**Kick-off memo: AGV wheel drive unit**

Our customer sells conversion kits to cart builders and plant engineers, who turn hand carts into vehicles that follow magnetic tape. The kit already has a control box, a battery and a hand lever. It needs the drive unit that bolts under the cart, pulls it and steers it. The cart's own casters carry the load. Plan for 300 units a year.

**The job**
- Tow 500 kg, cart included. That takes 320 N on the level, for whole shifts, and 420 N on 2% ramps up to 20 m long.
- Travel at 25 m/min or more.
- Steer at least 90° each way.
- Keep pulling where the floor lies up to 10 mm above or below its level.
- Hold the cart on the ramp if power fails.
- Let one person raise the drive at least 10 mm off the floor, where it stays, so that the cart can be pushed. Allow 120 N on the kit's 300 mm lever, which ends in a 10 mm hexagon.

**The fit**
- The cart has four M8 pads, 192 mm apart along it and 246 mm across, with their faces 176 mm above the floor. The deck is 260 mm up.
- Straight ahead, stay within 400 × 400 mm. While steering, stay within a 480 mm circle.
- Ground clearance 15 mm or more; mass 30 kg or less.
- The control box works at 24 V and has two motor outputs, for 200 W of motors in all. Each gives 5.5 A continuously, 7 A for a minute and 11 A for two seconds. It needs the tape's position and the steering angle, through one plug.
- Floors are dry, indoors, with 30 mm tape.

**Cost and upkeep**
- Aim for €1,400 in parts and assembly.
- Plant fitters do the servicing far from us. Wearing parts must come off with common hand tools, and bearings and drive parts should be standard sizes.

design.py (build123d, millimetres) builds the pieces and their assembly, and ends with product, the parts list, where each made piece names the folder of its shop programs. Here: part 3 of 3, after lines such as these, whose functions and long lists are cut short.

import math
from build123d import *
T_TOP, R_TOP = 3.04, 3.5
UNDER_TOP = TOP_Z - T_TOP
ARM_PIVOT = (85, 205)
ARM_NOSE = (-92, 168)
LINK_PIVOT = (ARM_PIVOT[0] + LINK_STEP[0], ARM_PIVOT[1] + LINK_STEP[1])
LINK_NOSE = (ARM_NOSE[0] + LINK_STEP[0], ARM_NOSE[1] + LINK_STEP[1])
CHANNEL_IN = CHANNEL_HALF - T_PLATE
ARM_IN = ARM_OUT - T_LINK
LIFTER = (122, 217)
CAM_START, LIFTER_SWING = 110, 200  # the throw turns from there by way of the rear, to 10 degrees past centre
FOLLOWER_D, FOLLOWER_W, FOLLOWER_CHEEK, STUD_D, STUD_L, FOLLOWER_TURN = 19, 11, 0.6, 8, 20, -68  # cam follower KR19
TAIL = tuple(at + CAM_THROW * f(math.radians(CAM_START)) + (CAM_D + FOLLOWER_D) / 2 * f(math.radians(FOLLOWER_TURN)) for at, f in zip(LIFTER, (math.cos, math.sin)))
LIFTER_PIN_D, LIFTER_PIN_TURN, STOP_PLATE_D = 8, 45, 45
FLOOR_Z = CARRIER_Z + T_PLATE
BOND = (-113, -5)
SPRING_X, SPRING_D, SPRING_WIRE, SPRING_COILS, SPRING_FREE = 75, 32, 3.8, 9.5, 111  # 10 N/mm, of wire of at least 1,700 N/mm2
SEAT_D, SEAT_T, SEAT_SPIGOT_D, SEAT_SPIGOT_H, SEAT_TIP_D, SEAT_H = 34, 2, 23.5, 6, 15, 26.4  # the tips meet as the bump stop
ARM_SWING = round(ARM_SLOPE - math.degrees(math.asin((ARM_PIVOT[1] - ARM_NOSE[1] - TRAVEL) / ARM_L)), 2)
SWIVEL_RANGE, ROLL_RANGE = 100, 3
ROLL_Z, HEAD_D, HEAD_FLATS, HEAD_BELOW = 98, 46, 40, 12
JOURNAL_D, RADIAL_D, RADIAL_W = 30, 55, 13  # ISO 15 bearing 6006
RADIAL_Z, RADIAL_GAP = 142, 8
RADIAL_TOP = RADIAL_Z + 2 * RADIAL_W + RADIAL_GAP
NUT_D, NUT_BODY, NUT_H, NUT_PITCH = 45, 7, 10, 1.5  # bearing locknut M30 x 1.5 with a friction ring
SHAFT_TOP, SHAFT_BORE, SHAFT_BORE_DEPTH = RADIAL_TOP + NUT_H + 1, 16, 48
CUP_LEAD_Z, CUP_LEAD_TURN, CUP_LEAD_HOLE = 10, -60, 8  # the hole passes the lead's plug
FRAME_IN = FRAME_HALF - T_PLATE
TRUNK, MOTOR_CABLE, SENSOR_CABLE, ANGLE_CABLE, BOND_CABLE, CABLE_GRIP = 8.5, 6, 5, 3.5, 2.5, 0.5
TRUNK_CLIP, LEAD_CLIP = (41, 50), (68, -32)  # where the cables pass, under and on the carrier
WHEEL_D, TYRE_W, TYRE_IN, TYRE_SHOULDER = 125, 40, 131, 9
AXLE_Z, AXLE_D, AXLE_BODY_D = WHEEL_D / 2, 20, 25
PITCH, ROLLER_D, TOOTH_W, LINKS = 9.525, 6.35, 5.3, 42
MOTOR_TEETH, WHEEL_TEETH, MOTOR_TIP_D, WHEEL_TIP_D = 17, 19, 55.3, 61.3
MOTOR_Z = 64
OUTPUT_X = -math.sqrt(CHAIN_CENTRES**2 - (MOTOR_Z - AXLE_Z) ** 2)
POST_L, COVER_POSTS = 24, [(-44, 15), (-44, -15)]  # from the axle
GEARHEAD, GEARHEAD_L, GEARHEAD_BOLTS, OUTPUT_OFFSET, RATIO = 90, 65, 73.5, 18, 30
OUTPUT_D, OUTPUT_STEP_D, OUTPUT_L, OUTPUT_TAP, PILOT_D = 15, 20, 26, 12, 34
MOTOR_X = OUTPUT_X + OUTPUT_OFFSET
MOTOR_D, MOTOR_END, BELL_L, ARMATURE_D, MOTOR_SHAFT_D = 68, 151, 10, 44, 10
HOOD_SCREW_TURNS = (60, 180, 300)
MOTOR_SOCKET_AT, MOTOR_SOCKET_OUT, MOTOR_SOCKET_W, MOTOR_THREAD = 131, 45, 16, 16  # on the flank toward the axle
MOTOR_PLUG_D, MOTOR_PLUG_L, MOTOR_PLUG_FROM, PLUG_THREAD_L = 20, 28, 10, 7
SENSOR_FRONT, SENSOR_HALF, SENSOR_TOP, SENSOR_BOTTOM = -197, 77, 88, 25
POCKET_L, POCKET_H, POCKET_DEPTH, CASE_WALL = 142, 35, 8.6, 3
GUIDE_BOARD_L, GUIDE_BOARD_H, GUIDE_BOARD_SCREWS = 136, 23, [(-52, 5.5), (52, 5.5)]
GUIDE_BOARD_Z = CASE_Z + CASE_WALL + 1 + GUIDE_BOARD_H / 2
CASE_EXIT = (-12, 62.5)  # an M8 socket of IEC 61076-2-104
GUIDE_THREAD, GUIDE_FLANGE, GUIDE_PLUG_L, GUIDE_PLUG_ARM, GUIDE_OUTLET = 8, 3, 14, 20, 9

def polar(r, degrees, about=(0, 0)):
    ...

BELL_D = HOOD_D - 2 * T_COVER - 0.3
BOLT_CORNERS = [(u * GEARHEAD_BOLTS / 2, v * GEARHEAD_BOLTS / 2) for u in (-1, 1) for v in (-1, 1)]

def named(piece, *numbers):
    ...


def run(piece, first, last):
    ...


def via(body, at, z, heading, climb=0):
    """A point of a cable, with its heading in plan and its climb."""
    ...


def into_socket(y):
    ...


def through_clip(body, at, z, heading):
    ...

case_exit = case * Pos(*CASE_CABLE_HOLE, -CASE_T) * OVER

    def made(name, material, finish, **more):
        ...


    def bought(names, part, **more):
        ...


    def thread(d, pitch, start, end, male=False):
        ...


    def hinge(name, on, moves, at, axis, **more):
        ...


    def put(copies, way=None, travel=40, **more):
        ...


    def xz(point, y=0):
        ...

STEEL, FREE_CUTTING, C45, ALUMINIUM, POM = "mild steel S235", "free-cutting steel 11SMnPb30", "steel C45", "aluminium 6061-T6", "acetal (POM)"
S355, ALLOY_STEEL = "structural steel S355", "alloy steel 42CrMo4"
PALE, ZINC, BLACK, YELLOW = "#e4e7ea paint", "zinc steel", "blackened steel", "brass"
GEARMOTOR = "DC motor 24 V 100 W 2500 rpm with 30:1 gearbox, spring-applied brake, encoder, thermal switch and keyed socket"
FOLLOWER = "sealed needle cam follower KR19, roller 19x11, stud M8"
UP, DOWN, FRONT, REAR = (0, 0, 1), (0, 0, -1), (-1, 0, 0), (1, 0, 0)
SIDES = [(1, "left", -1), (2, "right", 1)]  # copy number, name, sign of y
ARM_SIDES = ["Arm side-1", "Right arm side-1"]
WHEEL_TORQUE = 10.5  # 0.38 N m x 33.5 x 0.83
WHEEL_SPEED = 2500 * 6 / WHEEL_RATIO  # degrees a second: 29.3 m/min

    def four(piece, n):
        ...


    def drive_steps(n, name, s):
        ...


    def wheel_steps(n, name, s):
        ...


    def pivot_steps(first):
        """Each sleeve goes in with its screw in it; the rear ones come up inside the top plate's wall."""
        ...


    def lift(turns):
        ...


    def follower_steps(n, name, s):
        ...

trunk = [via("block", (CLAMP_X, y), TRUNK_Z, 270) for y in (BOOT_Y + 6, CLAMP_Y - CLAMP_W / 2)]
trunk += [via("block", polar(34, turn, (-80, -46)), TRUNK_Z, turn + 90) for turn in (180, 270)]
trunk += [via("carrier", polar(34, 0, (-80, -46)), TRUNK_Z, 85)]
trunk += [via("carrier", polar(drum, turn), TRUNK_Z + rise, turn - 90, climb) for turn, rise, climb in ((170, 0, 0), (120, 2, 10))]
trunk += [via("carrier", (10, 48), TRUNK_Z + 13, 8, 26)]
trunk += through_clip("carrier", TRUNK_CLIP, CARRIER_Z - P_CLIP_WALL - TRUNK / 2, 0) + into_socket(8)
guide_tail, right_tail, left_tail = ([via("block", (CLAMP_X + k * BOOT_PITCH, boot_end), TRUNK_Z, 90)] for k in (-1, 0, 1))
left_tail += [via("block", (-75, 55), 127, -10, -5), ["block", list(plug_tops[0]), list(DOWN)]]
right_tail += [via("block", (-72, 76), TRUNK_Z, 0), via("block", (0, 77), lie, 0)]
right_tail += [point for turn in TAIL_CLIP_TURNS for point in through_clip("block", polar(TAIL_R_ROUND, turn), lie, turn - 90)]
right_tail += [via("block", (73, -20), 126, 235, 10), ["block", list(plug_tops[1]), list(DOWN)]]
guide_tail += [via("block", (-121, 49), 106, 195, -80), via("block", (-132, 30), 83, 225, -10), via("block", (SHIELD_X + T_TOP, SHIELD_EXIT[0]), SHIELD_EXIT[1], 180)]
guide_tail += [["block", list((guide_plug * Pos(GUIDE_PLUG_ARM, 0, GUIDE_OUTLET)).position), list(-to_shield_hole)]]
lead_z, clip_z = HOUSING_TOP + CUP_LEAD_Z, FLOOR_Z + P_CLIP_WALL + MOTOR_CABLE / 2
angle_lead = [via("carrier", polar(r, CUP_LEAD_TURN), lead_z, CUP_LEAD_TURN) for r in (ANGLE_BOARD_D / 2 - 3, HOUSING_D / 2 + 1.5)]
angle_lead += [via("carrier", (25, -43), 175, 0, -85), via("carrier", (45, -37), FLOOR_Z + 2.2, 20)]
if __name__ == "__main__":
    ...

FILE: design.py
    angle_lead += through_clip("carrier", (LEAD_CLIP[0], LEAD_CLIP[1] + BOND_CABLE / 2), clip_z, 0) + into_socket(-5)
    bond_lead = [via("carrier", (BOND[0], BOND[1] - 13.5), FLOOR_Z + 2.2, 270, 20), via("carrier", (-96, -46), FLOOR_Z + 4, 0), via("carrier", (30, -46), FLOOR_Z + 1.5, 0)]
    bond_lead += through_clip("carrier", (LEAD_CLIP[0], LEAD_CLIP[1] - ANGLE_CABLE / 2), clip_z, 0) + into_socket(-10)
    case_leads = [[["block", [SENSOR_FRONT + T_TOP + POCKET_DEPTH - 4, CASE_EXIT[0] + (pole - 1.5) * 1.25, GUIDE_BOARD_Z + GUIDE_BOARD_H / 2 - 1], list(UP)],
                   via("block", (case_exit.position.X - 3, y), z, 0)] for pole, (y, z) in enumerate(polar(0.8, turn, CASE_EXIT) for turn in (135, 225, 315, 45))]

    product = {
        "name": "AGV two-wheel drive unit",
        "yearly": 300,
        "pieces": {
            **made("Top plate", STEEL, PALE), **made("Pivot bracket", STEEL, PALE), **made("Cap", "rubber EPDM", "black rubber"),
            **made("Stop plate", STEEL, PALE), **made("Upper seat", STEEL, PALE), **made("Spring seat", STEEL, ZINC), **made("Spring", "spring steel", "#5d7a3c paint"),
            **made("Lifter shaft", C45, BLACK), **made("Cam", C45, BLACK),
            **made("Arm side", S355, ZINC), **made("Right arm side", S355, ZINC), **made("Arm web", STEEL, ZINC), **made("Tail bar", S355, ZINC), **made("Link", S355, ZINC),
            **made("Pivot sleeve", C45, BLACK), **made("Carrier", STEEL, ZINC),
            **made("Swivel housing", C45, BLACK), **made("Swivel shaft", ALLOY_STEEL, BLACK, threads=[thread(JOURNAL_D, NUT_PITCH, (0, 0, SHAFT_TOP - ROLL_Z), (0, 0, RADIAL_TOP - 1 - ROLL_Z), True)]),
            **made("Swivel spacer", ALUMINIUM, "aluminium"), **made("Journal spacer", FREE_CUTTING, BLACK),
            **made("Magnet plug", ALUMINIUM, "aluminium"), **made("Sensor cup", POM, "black plastic"), **made("Angle board", "FR4", "green"),
            **made("Roll pin", C45, BLACK), **made("Frame half", STEEL, ZINC), **made("Bulkhead", STEEL, ZINC), **made("Harness fin", S355, ZINC),
            **made("Loop pan", POM, "#34383a plastic"), **made("Loop lid", "steel DC01", "#33373c paint"), **made("Cable clamp", POM, "#b8bcbc plastic"),
            **made("Axle", C45, BLACK), **made("Inner spacer", FREE_CUTTING, ZINC), **made("Outer spacer", ALUMINIUM, "aluminium"),
            **made("Axle washer", FREE_CUTTING, ZINC), **made("Hub", ALUMINIUM, "aluminium"), **made("Wheel core", ALUMINIUM, "#1c1d1f paint"), **made("Tyre", "rubber NR", "#2e3133 rubber"),
            **made("Sprocket disc", ALUMINIUM, "aluminium"), **made("Chain cover", "steel DC01", "#33373c paint"), **made("Cover end", "PA12", "black plastic"),
            **made("Brake hood", "aluminium 5052-H32", "aluminium"),
            **made("Shield plate", S355, ZINC), **made("Sensor bracket", "stainless steel 304", "stainless steel"), **made("Sensor case", "ABS", "black plastic"), **made("Guide board", "FR4", "green"),
            **bought("Gearhead case", GEARMOTOR, finish="#55595c paint", grams=850, threads=[thread(6, 1, (*p, 0), (*p, -14)) for p in BOLT_CORNERS]),
            **bought("Gearhead output", GEARMOTOR, finish="steel", grams=300, threads=[thread(5, 0.8, (0, 0, OUTPUT_L), (0, 0, OUTPUT_L - OUTPUT_TAP))]),
            **bought("Motor stator", GEARMOTOR, finish="black paint", grams=1000,
                     threads=[thread(3, 0.5, *[(*polar(r, turn), BELL_L / 2 - MOTOR_END) for r in (BELL_D / 2, BELL_D / 2 - 8)]) for turn in HOOD_SCREW_TURNS]
                     + [thread(MOTOR_THREAD, 0.75, *[(MOTOR_SOCKET_OUT, MOTOR_PLUG_FROM + y, -MOTOR_SOCKET_AT) for y in (PLUG_THREAD_L, -1)], True)]),
            **bought("Motor armature", GEARMOTOR, finish="copper", grams=600),
            **bought("Brake magnet", GEARMOTOR, finish=ZINC, grams=330), **bought("Brake disc", GEARMOTOR, finish="#6b5a45 plastic", grams=25),
            **bought("Encoder head", GEARMOTOR, finish="black plastic", grams=20), **bought("Encoder disc", GEARMOTOR, finish="aluminium", grams=5),
            **bought("Chain", f"roller chain 06B-1, {LINKS} links with joining link", finish=BLACK, material="steel", grams=165),
            **bought("Motor sprocket", f"sprocket 06B-1, {MOTOR_TEETH} hardened teeth, bore 15 with keyway, faced to 17", finish=BLACK, material="steel", grams=165),
            **bought("Wheel sprocket", f"plate sprocket 06B-1, {WHEEL_TEETH} hardened teeth, bore 31, four holes on 40", finish=BLACK, material="steel", grams=62),
            **bought("Key", "parallel key ISO 773 A 5x5x16", finish="steel", material="steel", grams=3),
            **bought("Pivot bush", "self-lubricating flanged bush ISO 3547 12x14x20x7, steel-backed PTFE", finish="steel", material="steel", grams=3),
            **bought("Lifter bush", "self-lubricating bush ISO 3547 18x20x10, steel-backed PTFE", finish="steel", material="steel", grams=4),
            **bought("Follower stud", FOLLOWER, finish=BLACK, material="bearing steel", grams=14, threads=[thread(STUD_D, 1.25, (0, 0, -STUD_L / 2), (0, 0, -STUD_L), True)]),
            **bought("Follower roller", FOLLOWER, finish="steel", material="bearing steel", grams=15),
            **bought("Wheel inner ring, Wheel outer ring", "BEARING 6004"),
            **bought("Swivel inner ring", "sealed ball bearing 6006-2RS 30x55x13", finish="steel", material="steel", grams=42),
            **bought("Swivel outer ring", "sealed ball bearing 6006-2RS 30x55x13", finish="steel", material="steel", grams=74),
            **bought("Thrust race", "thrust ball bearing 51107 35x52x12", finish="steel", material="steel", grams=53),
            **bought("Thrust seat", "thrust ball bearing 51107 35x52x12", finish="steel", material="steel", grams=27),
            **bought("Locknut", "prevailing-torque bearing locknut M30x1.5 with friction ring, 45x10", finish="steel", material="steel", grams=55, threads=[thread(JOURNAL_D, NUT_PITCH, (0, 0, 0), (0, 0, NUT_H))]),
            **bought("Circlip", "internal circlip DIN 472 42x1.75", finish="steel", material="spring steel", grams=5, flexible=True),
            **bought("Roll clip", "DIN6799 10"),
            **bought("Magnet", "block magnet NdFeB 6x6x3, magnetised across its width, north side marked", finish="nickel", material="steel", grams=1),
            **bought("Cover post", "hexagon spacer M4x24 male-female", finish=ZINC, material="steel", grams=7,
                     threads=[thread(4, 0.7, (0, 0, 0), (0, 0, -6), True), thread(4, 0.7, (0, 0, POST_L), (0, 0, POST_L - 10))]),
            **bought("Sensor grommet", "slit cable grommet 5 in 22, for a 3 mm wall", finish="black rubber", material="rubber", grams=3),
            **bought("Lead bung", "slit cable bush 3.5 in 8", finish="black rubber", material="rubber", grams=1),
            **bought("Trunk clip", "cushioned P-clip 8.5 for M4", finish="black plastic", material="PA6", grams=1),
            **bought("Lead clip", "cushioned P-clip 6 for M4", finish="black plastic", material="PA6", grams=1),
            **bought("Breakout boot", "heat-shrink cable breakout boot, three ways", finish="black rubber", material="rubber", grams=2),
            **bought("Motor plug", "keyed round plug M16, 10 poles, 12 A on the motor's two", finish="black plastic", material="PA6", grams=18,
                     threads=[thread(MOTOR_THREAD, 0.75, (0, 0, 0), (0, 0, PLUG_THREAD_L))]),
            **bought("Guide socket", "keyed panel connector M8, 4 poles, with leads", finish="nickel", material="brass", grams=5,
                     threads=[thread(GUIDE_THREAD, 1, (0, 0, 0), (0, 0, -6), True), thread(GUIDE_THREAD, 1, (0, 0, GUIDE_FLANGE + PLUG_THREAD_L), (0, 0, GUIDE_FLANGE - 0.5), True)]),
            **bought("Guide plug", "keyed angled plug M8, 4 poles, screened", finish="black plastic", material="PA6", grams=6, threads=[thread(GUIDE_THREAD, 1, (0, 0, 0), (0, 0, PLUG_THREAD_L))]),
            **bought("Potting", "polyurethane potting resin", finish="black plastic", material="resin", grams=40),
            **bought("Blanking grommet", "blanking grommet 26", finish="#7a3226 rubber", material="silicone", grams=6),
            **bought("Ring lug", "crimp ring terminal M4", finish="#8c2a20 plastic", material="copper", grams=1),
            **bought("Harness socket", "keyed panel socket, 24 poles, 13 A a pole, with cable clamp", finish="black plastic", material="PA6", grams=22),
            **bought("Pivot screw", "ISO7380 M6x20", finish=ZINC), **bought("Housing screw, Seat screw", "ISO4762 M6x12"), **bought("Sprocket screw", "ISO4762 M4x16"),
            **bought("Clamp screw", "ISO4762 M4x20", finish=BLACK), **bought("Cup screw", "ISO4762 M3x30"), **bought("Disc screw", "ISO10642 M5x16", finish=YELLOW),
            **bought("Wheel screw", "ISO4762 M5x35", finish=BLACK), **bought("Drag ring", "ORING 15x1.8"), **bought("Follower nut", "ISO4032 M8"), **bought("Follower washer", "ISO7089 M8"),
            **bought("Motor bolt", "ISO7380 M6x16", finish=YELLOW), **bought("Motor washer", "ISO7089 M6", finish=YELLOW), **bought("Axle bolt", "ISO4017 M10x25", finish=ZINC),
            **bought("Bracket screw", "ISO7045 M4x12", finish=YELLOW), **bought("Bracket washer", "ISO7089 M4", finish=YELLOW), **bought("Shield screw", "ISO7045 M4x8"),
            **bought("Case screw", "ISO10642 M4x16", finish="stainless steel"), **bought("Lug screw, Clip screw", "ISO7045 M4x6", finish=ZINC), **bought("Cover screw, End screw", "ISO7045 M4x6", finish=BLACK),
            **bought("Pan screw", "ISO7045 M4x20", finish=BLACK), **bought("Board screw", "ISO7045 M3x8"), **bought("Socket screw", "ISO7045 M3x6"), **bought("Hood screw", "ISO7045 M3x6", finish=BLACK),
            **{name: {"bought": f"spring pin ISO 8752 {size}", "finish": BLACK, "material": "spring steel"} for name, size in (("Stop pin", "6x12"), ("Cam pin", "5x35"), ("Lifter pin", "8x32"), ("Index pin", "2x8"))},
        },
        "bodies": {
            "top": ["Top plate-1"],
            "lifter": ["Lifter shaft-1", "Drag ring-1", *run("Cam", 1, 2), *run("Cam pin", 1, 2), *run("Lifter pin", 1, 2)],
            "arm": [*ARM_SIDES, "Arm web-1", "Tail bar-1", *named("Pivot sleeve", 1, 2, 5, 6), *named("Pivot screw", 1, 2, 5, 6),
                    *[copy for piece in ("Follower stud", "Follower washer", "Follower nut") for copy in run(piece, 1, 2)]],
            **{f"{name} follower": [f"Follower roller-{n}"] for n, name, _ in SIDES},
            **{f"{name} link": [f"Link-{n}", *named("Pivot sleeve", n + 2, n + 6), *named("Pivot screw", n + 2, n + 6)] for n, name, _ in SIDES},
            "carrier": ["Carrier-1", *run("Pivot bush", 5, 8), *run("Spring seat", 1, 2), *run("Seat screw", 1, 2), "Trunk clip-1", "Lead clip-1", *run("Clip screw", 1, 2),
                        "Blanking grommet-1", "Ring lug-1", "Lug screw-1", "Swivel housing-1", *run("Housing screw", 1, 4), "Thrust seat-1", *run("Swivel outer ring", 1, 2), "Swivel spacer-1",
                        "Sensor cup-1", *run("Cup screw", 1, 3), "Lead bung-1", "Angle board-1", *run("Board screw", 1, 2)],
            "yoke": ["Swivel shaft-1", "Stop pin-1", "Thrust race-1", *run("Swivel inner ring", 1, 2), "Journal spacer-1", "Locknut-1", "Index pin-1", "Magnet plug-1", "Magnet-1", *run("Pivot bush", 9, 10)],
            "block": [*run("Frame half", 1, 2), *run("Bulkhead", 1, 2), "Harness fin-1", "Loop pan-1", "Loop lid-1", "Cable clamp-1", "Breakout boot-1", *run("Lead clip", 2, 3), *run("Clip screw", 3, 4),
                      "Axle-1", "Shield plate-1", "Sensor grommet-1", "Sensor bracket-1", "Sensor case-1", "Guide socket-1", "Guide plug-1", "Potting-1", "Guide board-1", *run("Board screw", 3, 4),
                      *run("Wheel inner ring", 1, 4), *run("Cover post", 1, 4), *run("Cover screw", 1, 4), *run("End screw", 1, 4), *run("Hood screw", 1, 6), *run("Motor washer", 1, 8), *run("Motor bolt", 1, 8),
                      *[copy for piece in ("Roll pin", "Roll clip", "Pan screw", "Clamp screw", "Inner spacer", "Axle washer", "Axle bolt", "Chain", "Chain cover", "Cover end", "Gearhead case", "Motor stator",
                                           "Motor plug", "Brake magnet", "Encoder head", "Brake hood", "Shield screw", "Bracket washer", "Bracket screw", "Case screw") for copy in run(piece, 1, 2)]],
            **{f"{name} wheel": [*[f"{piece}-{n}" for piece in ("Hub", "Wheel core", "Tyre", "Wheel sprocket", "Outer spacer", "Circlip")], *named("Wheel outer ring", n, n + 2),
                                 *four("Wheel screw", n), *four("Sprocket screw", n)] for n, name, _ in SIDES},
            **{f"{name} output": [f"{piece}-{n}" for piece in ("Gearhead output", "Motor sprocket", "Key", "Sprocket disc", "Disc screw")] for n, name, _ in SIDES},
            **{f"{name} rotor": [f"{piece}-{n}" for piece in ("Motor armature", "Brake disc", "Encoder disc")] for n, name, _ in SIDES},
        },

        "joins": [
            # Every screw that goes into metal is set with medium threadlocker, which no join lists
            # MIG fillet welds
            *[[copy, "Top plate-1", "weld"] for copy in ("Pivot bracket-1", *run("Upper seat", 1, 2))], *[[copy, "Pivot bracket-1", "weld"] for copy in run("Stop plate", 1, 2)],
            *[[copy, side, "weld"] for copy in ("Arm web-1", "Tail bar-1") for side in ARM_SIDES],
            *[[bulkhead, half, "weld"] for bulkhead in run("Bulkhead", 1, 2) for half in run("Frame half", 1, 2)], ["Harness fin-1", "Frame half-1", "weld"],
            # Bushes and spring pins
            *[[copy, "Pivot bracket-1", "press"] for copy in run("Pivot bush", 1, 4) + run("Lifter bush", 1, 2)],
            *[[copy, "Carrier-1", "press"] for copy in run("Pivot bush", 5, 8)],
            *[[copy, "Lifter shaft-1", "press"] for copy in run("Cam pin", 1, 2) + run("Lifter pin", 1, 2)],
            *[[f"Cam pin-{n}", f"Cam-{n}", "press"] for n in (1, 2)],
            # Bearing seats are drawn and programmed at nominal size; tool offsets bring them to k5 and M7
            *[[copy, "Swivel shaft-1", "press"] for copy in ("Pivot bush-9", "Pivot bush-10", "Stop pin-1", "Index pin-1", "Magnet plug-1", "Thrust race-1", *run("Swivel inner ring", 1, 2))],
            *[[copy, "Swivel housing-1", "press"] for copy in run("Swivel outer ring", 1, 2)],
            *[[copy, f"Hub-{n}", "press"] for n in (1, 2) for copy in named("Wheel outer ring", n, n + 2)],
            *[join for n in (1, 2) for join in ([f"Circlip-{n}", f"Hub-{n}", "snap"], [f"Tyre-{n}", f"Wheel core-{n}", "overmould"])],
            ["Magnet-1", "Magnet plug-1", "glue"], ["Cap-1", "Top plate-1", "snap"], *[[f"Roll clip-{n}", f"Roll pin-{n}", "snap"] for n in (1, 2)],
            ["Sensor grommet-1", "Shield plate-1", "snap"], ["Blanking grommet-1", "Carrier-1", "snap"], ["Lead bung-1", "Sensor cup-1", "press"], ["Potting-1", "Sensor case-1", "glue"],
        ],
        "joints": [
            # Lowered, the cams' own weight lays the pin on its stop, and the drag ring keeps it there. Raised, they stand 10 degrees past centre, and the springs press it on the other.
            # Lifting puts 3.3 kN on each follower, which bears 4, and takes 29 N m: 97 N on a lever of 300.
            hinge("lifter", "top", "lifter", xz(LIFTER), (0, 1, 0), range=[0, LIFTER_SWING], holds_by=["Drag ring-1", "Lifter bush-1"], after={"suspension": ARM_SWING}),
            hinge("suspension", "top", "arm", xz(ARM_PIVOT), (0, 1, 0), range=[0, ARM_SWING], holds_by="load"),
            *[hinge(f"{name} follower", "arm", f"{name} follower", xz(TAIL, s * (ARM_IN - FOLLOWER_W / 2)), (0, 1, 0)) for _, name, s in SIDES],
            hinge("carrier pivot", "arm", "carrier", xz(ARM_NOSE), (0, 1, 0)),
            *[hinge(f"{name} link", "top", f"{name} link", xz(LINK_PIVOT, s * CHANNEL_IN), (0, 1, 0), range=[0, ARM_SWING]) for _, name, s in SIDES],
            # The wheels steer it, by turning at different speeds
            hinge("swivel", "carrier", "yoke", (0, 0, RADIAL_Z), UP, range=[-SWIVEL_RANGE, SWIVEL_RANGE], holds_by="load"),
            hinge("roll pivot", "yoke", "block", (0, 0, ROLL_Z), REAR, range=[-ROLL_RANGE, ROLL_RANGE], holds_by="load", after={"suspension": ARM_SWING}),
            *[hinge(f"{name} wheel", "block", f"{name} wheel", (0, s * (TYRE_IN + TYRE_W / 2), AXLE_Z), (0, -1, 0)) for _, name, s in SIDES],
            *[hinge(f"{name} output", "block", f"{name} output", (-s * OUTPUT_X, s * FRAME_IN, MOTOR_Z), (0, -1, 0)) for _, name, s in SIDES],
            *[hinge(f"{name} rotor", "block", f"{name} rotor", (-s * MOTOR_X, 0, MOTOR_Z), (0, -1, 0)) for _, name, s in SIDES],
        ],
        "stops": [
            {"joint": "suspension", "at": 0, "between": ["Follower roller-1", "Cam-1"]}, {"joint": "suspension", "at": ARM_SWING, "between": ["Spring seat-1", "Upper seat-1"]},
            *[{"joint": "lifter", "at": turn, "between": ["Lifter pin-1", "Stop plate-1"]} for turn in (0, LIFTER_SWING)],
            *[{"joint": "swivel", "at": way * SWIVEL_RANGE, "between": ["Stop pin-1", "Swivel housing-1"]} for way in (-1, 1)],
            *[{"joint": "roll pivot", "at": s * ROLL_RANGE, "between": [f"Frame half-{n}", "Swivel shaft-1"]} for n, _, s in SIDES],
        ],
        "loops": [{"between": [f"{name} link", "carrier"], "at": xz(LINK_NOSE, s * CHANNEL_IN), "axis": [0, 1, 0]} for _, name, s in SIDES],
        "couples": [couple for n, name, _ in SIDES for couple in (
            {"follows": f"{name} output", "drive": f"{name} wheel", "between": [f"Motor sprocket-{n}", f"Wheel sprocket-{n}"], "belt": f"Chain-{n}"},
            {"follows": f"{name} rotor", "drive": f"{name} output", "ratio": -RATIO, "between": [f"Motor armature-{n}", f"Gearhead output-{n}"], "unit": True})],
        # It tows 500 kg and carries none of it: 320 N, or 10 N m a wheel; 420 N, or 13 N m for a short while, up a 2% slope or speeding up at 0.2 m/s2.
        # Springs and weight put 1,050 N on the tyres. Less what the sloping links lift, they grip to 605 N at a friction of 0.6, and to 474 N in a dip of 10.
        "drives": [{"joint": f"{name} wheel", "by": [f"Motor stator-{n}", f"Motor armature-{n}"], "rated": WHEEL_TORQUE, "peak": 2 * WHEEL_TORQUE, "speed": round(WHEEL_SPEED), "brake": True} for n, name, _ in SIDES],
        "springs": [{"copy": f"Spring-{n}", "from": ["carrier", [s * SPRING_X, 0, FLOOR_Z]], "to": ["top", [s * SPRING_X, 0, UNDER_TOP - SEAT_T]]} for n, _, s in SIDES],
        "rolls": {"along": list(FRONT), "wheels": [[f"{name} wheel", f"Tyre-{n}"] for n, name, _ in SIDES]},
        # The battery, fuses, motor drivers and stop circuit are in the kit's control box. The loom is made up on the bench, and plugs in at every end.
        # 24 V motor rail: battery, contactor, and a 7.5 A fuse and H-bridge a motor, on 2 x 0.75 mm2. A bridge gives 5.5 A for ever, 7 A for a minute and 11 A for 2 seconds.
        # The thermal switches in the two windings lie in series in the contactor's coil circuit, with the stop button and the bumper.
        # 24 V brake rail: taken ahead of the contactor through a 1 A fuse, an output of the controller and a contact of the stop relay; 0.6 A for both brakes, on 2 x 0.25 mm2.
        # So the motors' back-EMF can't hold the brakes off, and the controller can set them at a station.
        # 5 V rails: control box, each limited to 0.25 A and with a 0 V of its own. Encoders, 40 mA each: A and B.
        # Guide board, under 0.1 A: its controller works out the tape's place, and sends it on a twisted RS-485 pair. Angle board, 15 mA: its signal is read as a part of its own 5 V.
        # The signal cores of the trunk and of the angle lead lie in screens.
        # Poles: 4 motor, 2 brake, 2 thermal switch, 6 encoder, 4 guide, 3 angle, 2 screen, 1 bond.
        # The red lead bonds the carrier to the cart, to carry off the tyres' static charge.
        "cables": [{"d": d, "finish": finish, "through": points} for d, finish, points in (
            (TRUNK, "black rubber", trunk), (MOTOR_CABLE, "black rubber", left_tail), (MOTOR_CABLE, "black rubber", right_tail), (SENSOR_CABLE, "black rubber", guide_tail),
            *[(1, "grey rubber", lead) for lead in case_leads], (ANGLE_CABLE, "grey rubber", angle_lead), (BOND_CABLE, "#8c2a20 rubber", bond_lead))],
        "order": [
            put("Bulkhead-1"), put("Frame half-1", UP, 110), put("Bulkhead-2", DOWN, 110), put("Frame half-2", UP, 110), put("Harness fin-1", UP, 10),
            put("Axle-1", (0, -1, 0), 260), put("Roll pin-2", FRONT, 60), put("Roll clip-2", DOWN, 20), put("Loop pan-1", UP, 30),
            {"group": "swivel", "steps": [
                put("Swivel shaft-1"), put("Pivot bush-9", FRONT, 25), put("Pivot bush-10", REAR, 25), put("Stop pin-1", UP, 10), put(["Thrust race-1", "Thrust seat-1"], UP, 65),
                put("Swivel housing-1", UP, 65), put(["Swivel inner ring-1", "Swivel outer ring-1"], UP, 50), put(["Swivel spacer-1", "Journal spacer-1"], UP, 35),
                put(["Swivel inner ring-2", "Swivel outer ring-2"], UP, 25), put("Locknut-1", UP, 14), put("Index pin-1", UP, 10), put("Magnet plug-1", UP, 12), put("Magnet-1", UP, 6)]},
            put("@swivel", UP, 50), put("Roll pin-1", FRONT, 60), put("Roll clip-1", path=[[0, 0, -14], [20, 0, 0]]),
            *[step for side in SIDES for step in drive_steps(*side)],
            *[step for side in SIDES for step in wheel_steps(*side)],
            put("Shield plate-1", FRONT, 20), put(run("Shield screw", 1, 2), FRONT, 12), put("Sensor grommet-1", FRONT, 10),
            {"group": "guide sensor", "steps": [
                put("Sensor case-1"), put("Guide socket-1", REAR, 12), put("Guide board-1", FRONT, 15), put(run("Board screw", 3, 4), FRONT, 15), put("Potting-1", in_place="poured"),
                put("Sensor bracket-1", UP, 60), put(run("Case screw", 1, 2), FRONT, 20), put("Guide plug-1", REAR, 10)]},
            put("@guide sensor", FRONT, 20), put(run("Bracket washer", 1, 2), FRONT, 10), put(run("Bracket screw", 1, 2), FRONT, 15),
            put("Breakout boot-1", UP, 15), put("Cable clamp-1", UP, 15), put(run("Clamp screw", 1, 2), UP, 25), put("Loop lid-1", UP, 20), put(run("Pan screw", 1, 2), UP, 25),
            put(run("Lead clip", 2, 3), UP, 10), put(run("Clip screw", 3, 4), UP, 10),
            {"group": "carrier", "steps": [
                put("Carrier-1"), *[put(named("Pivot bush", n + 4, n + 6), (0, s, 0), 10) for n, _, s in SIDES], put(run("Spring seat", 1, 2), UP, 10), put(run("Seat screw", 1, 2), DOWN, 15),
                put("Blanking grommet-1", UP, 10), put("Ring lug-1", UP, 10), put("Lug screw-1", UP, 10), put("Trunk clip-1", DOWN, 10), put("Clip screw-1", DOWN, 10)]},
            put("@carrier", UP, 50), put(run("Housing screw", 1, 4), UP, 40),
            {"group": "angle sensor", "steps": [put("Sensor cup-1"), put("Angle board-1", DOWN, 20), put(run("Board screw", 1, 2), DOWN, 20), put("Lead bung-1", (*polar(1, CUP_LEAD_TURN), 0), 12)]},
            put("@angle sensor", UP, 20), put(run("Cup screw", 1, 3), UP, 35), put("Lead clip-1", UP, 10), put("Clip screw-2", UP, 10),
            {"group": "arm", "steps": [put("Arm side-1"), put(["Arm web-1", "Tail bar-1"], (0, 1, 0), 15), put("Right arm side-1", (0, 1, 0), 15), *[step for side in SIDES for step in follower_steps(*side)]]},
            put("@arm", UP, 60), put(run("Link", 1, 2), UP, 30), *pivot_steps(5), put(run("Spring", 1, 2), UP, 40),
            {"group": "bracket", "steps": [put("Pivot bracket-1"), *[put(f"Stop plate-{n}", (0, s, 0), 10) for n, _, s in SIDES]]},
            {"group": "lifter", "steps": [put("Lifter shaft-1"), put("Drag ring-1", (0, -1, 0), 40)]},
            {"group": "top", "steps": [
                put("Top plate-1"), put(run("Upper seat", 1, 2), DOWN, 60), put("@bracket", DOWN, 60),
                *[step for n, _, s in SIDES for step in (put(named("Pivot bush", n, n + 2), path=[[0, 12 * s, 0], [0, 0, -50]]), put(f"Lifter bush-{n}", (0, s, 0), 40))],
                put(run("Cam", 1, 2), DOWN, 60), put("@lifter", (0, -1, 0), 200), put(run("Cam pin", 1, 2), xz(polar(-1, CAM_START)), 40), put(run("Lifter pin", 1, 2), xz(polar(-1, LIFTER_PIN_TURN)), 40)]},
            put("@top", UP, 70), *pivot_steps(1), put("Harness socket-1", path=[[1, 0, 0], [0, 0, -20], [40, 0, 0]]), put(run("Socket screw", 1, 2), REAR, 10), put("Cap-1", UP, 12),
        ],
        "show": [
            {"move": {"roll": 400}, "seconds": 1},
            *[{"move": {"swivel": turn}, "seconds": seconds} for turn, seconds in ((90, 0.7), (-90, 1.2), (0, 0.7))],
            *lift(range(20, LIFTER_SWING + 1, 20)),
            *[{"move": {"roll pivot": turn}, "seconds": 0.3} for turn in (ROLL_RANGE, -ROLL_RANGE, 0)],
            *lift(range(LIFTER_SWING - 20, -1, -20)),
        ],
        "stands": False,
        "part_of": "tape-guided cart",
        "mounted": ["Top plate-1"],
        "spec": {"grams": 25000, "size": [355, 353, None], "volts": 24, "watts": 200,
                 # Peak torque, the pull that it gives, and the springs at their bump stop
                 "loads": [*[{"joint": f"{name} wheel", "newton_metres": 2 * WHEEL_TORQUE} for _, name, _ in SIDES], {"on": "Axle-1", "newtons": 670, "way": list(FRONT)},
                           *[{"on": f"Tyre-{n}", "newtons": 700, "way": list(UP)} for n, _, _ in SIDES]]},
    }
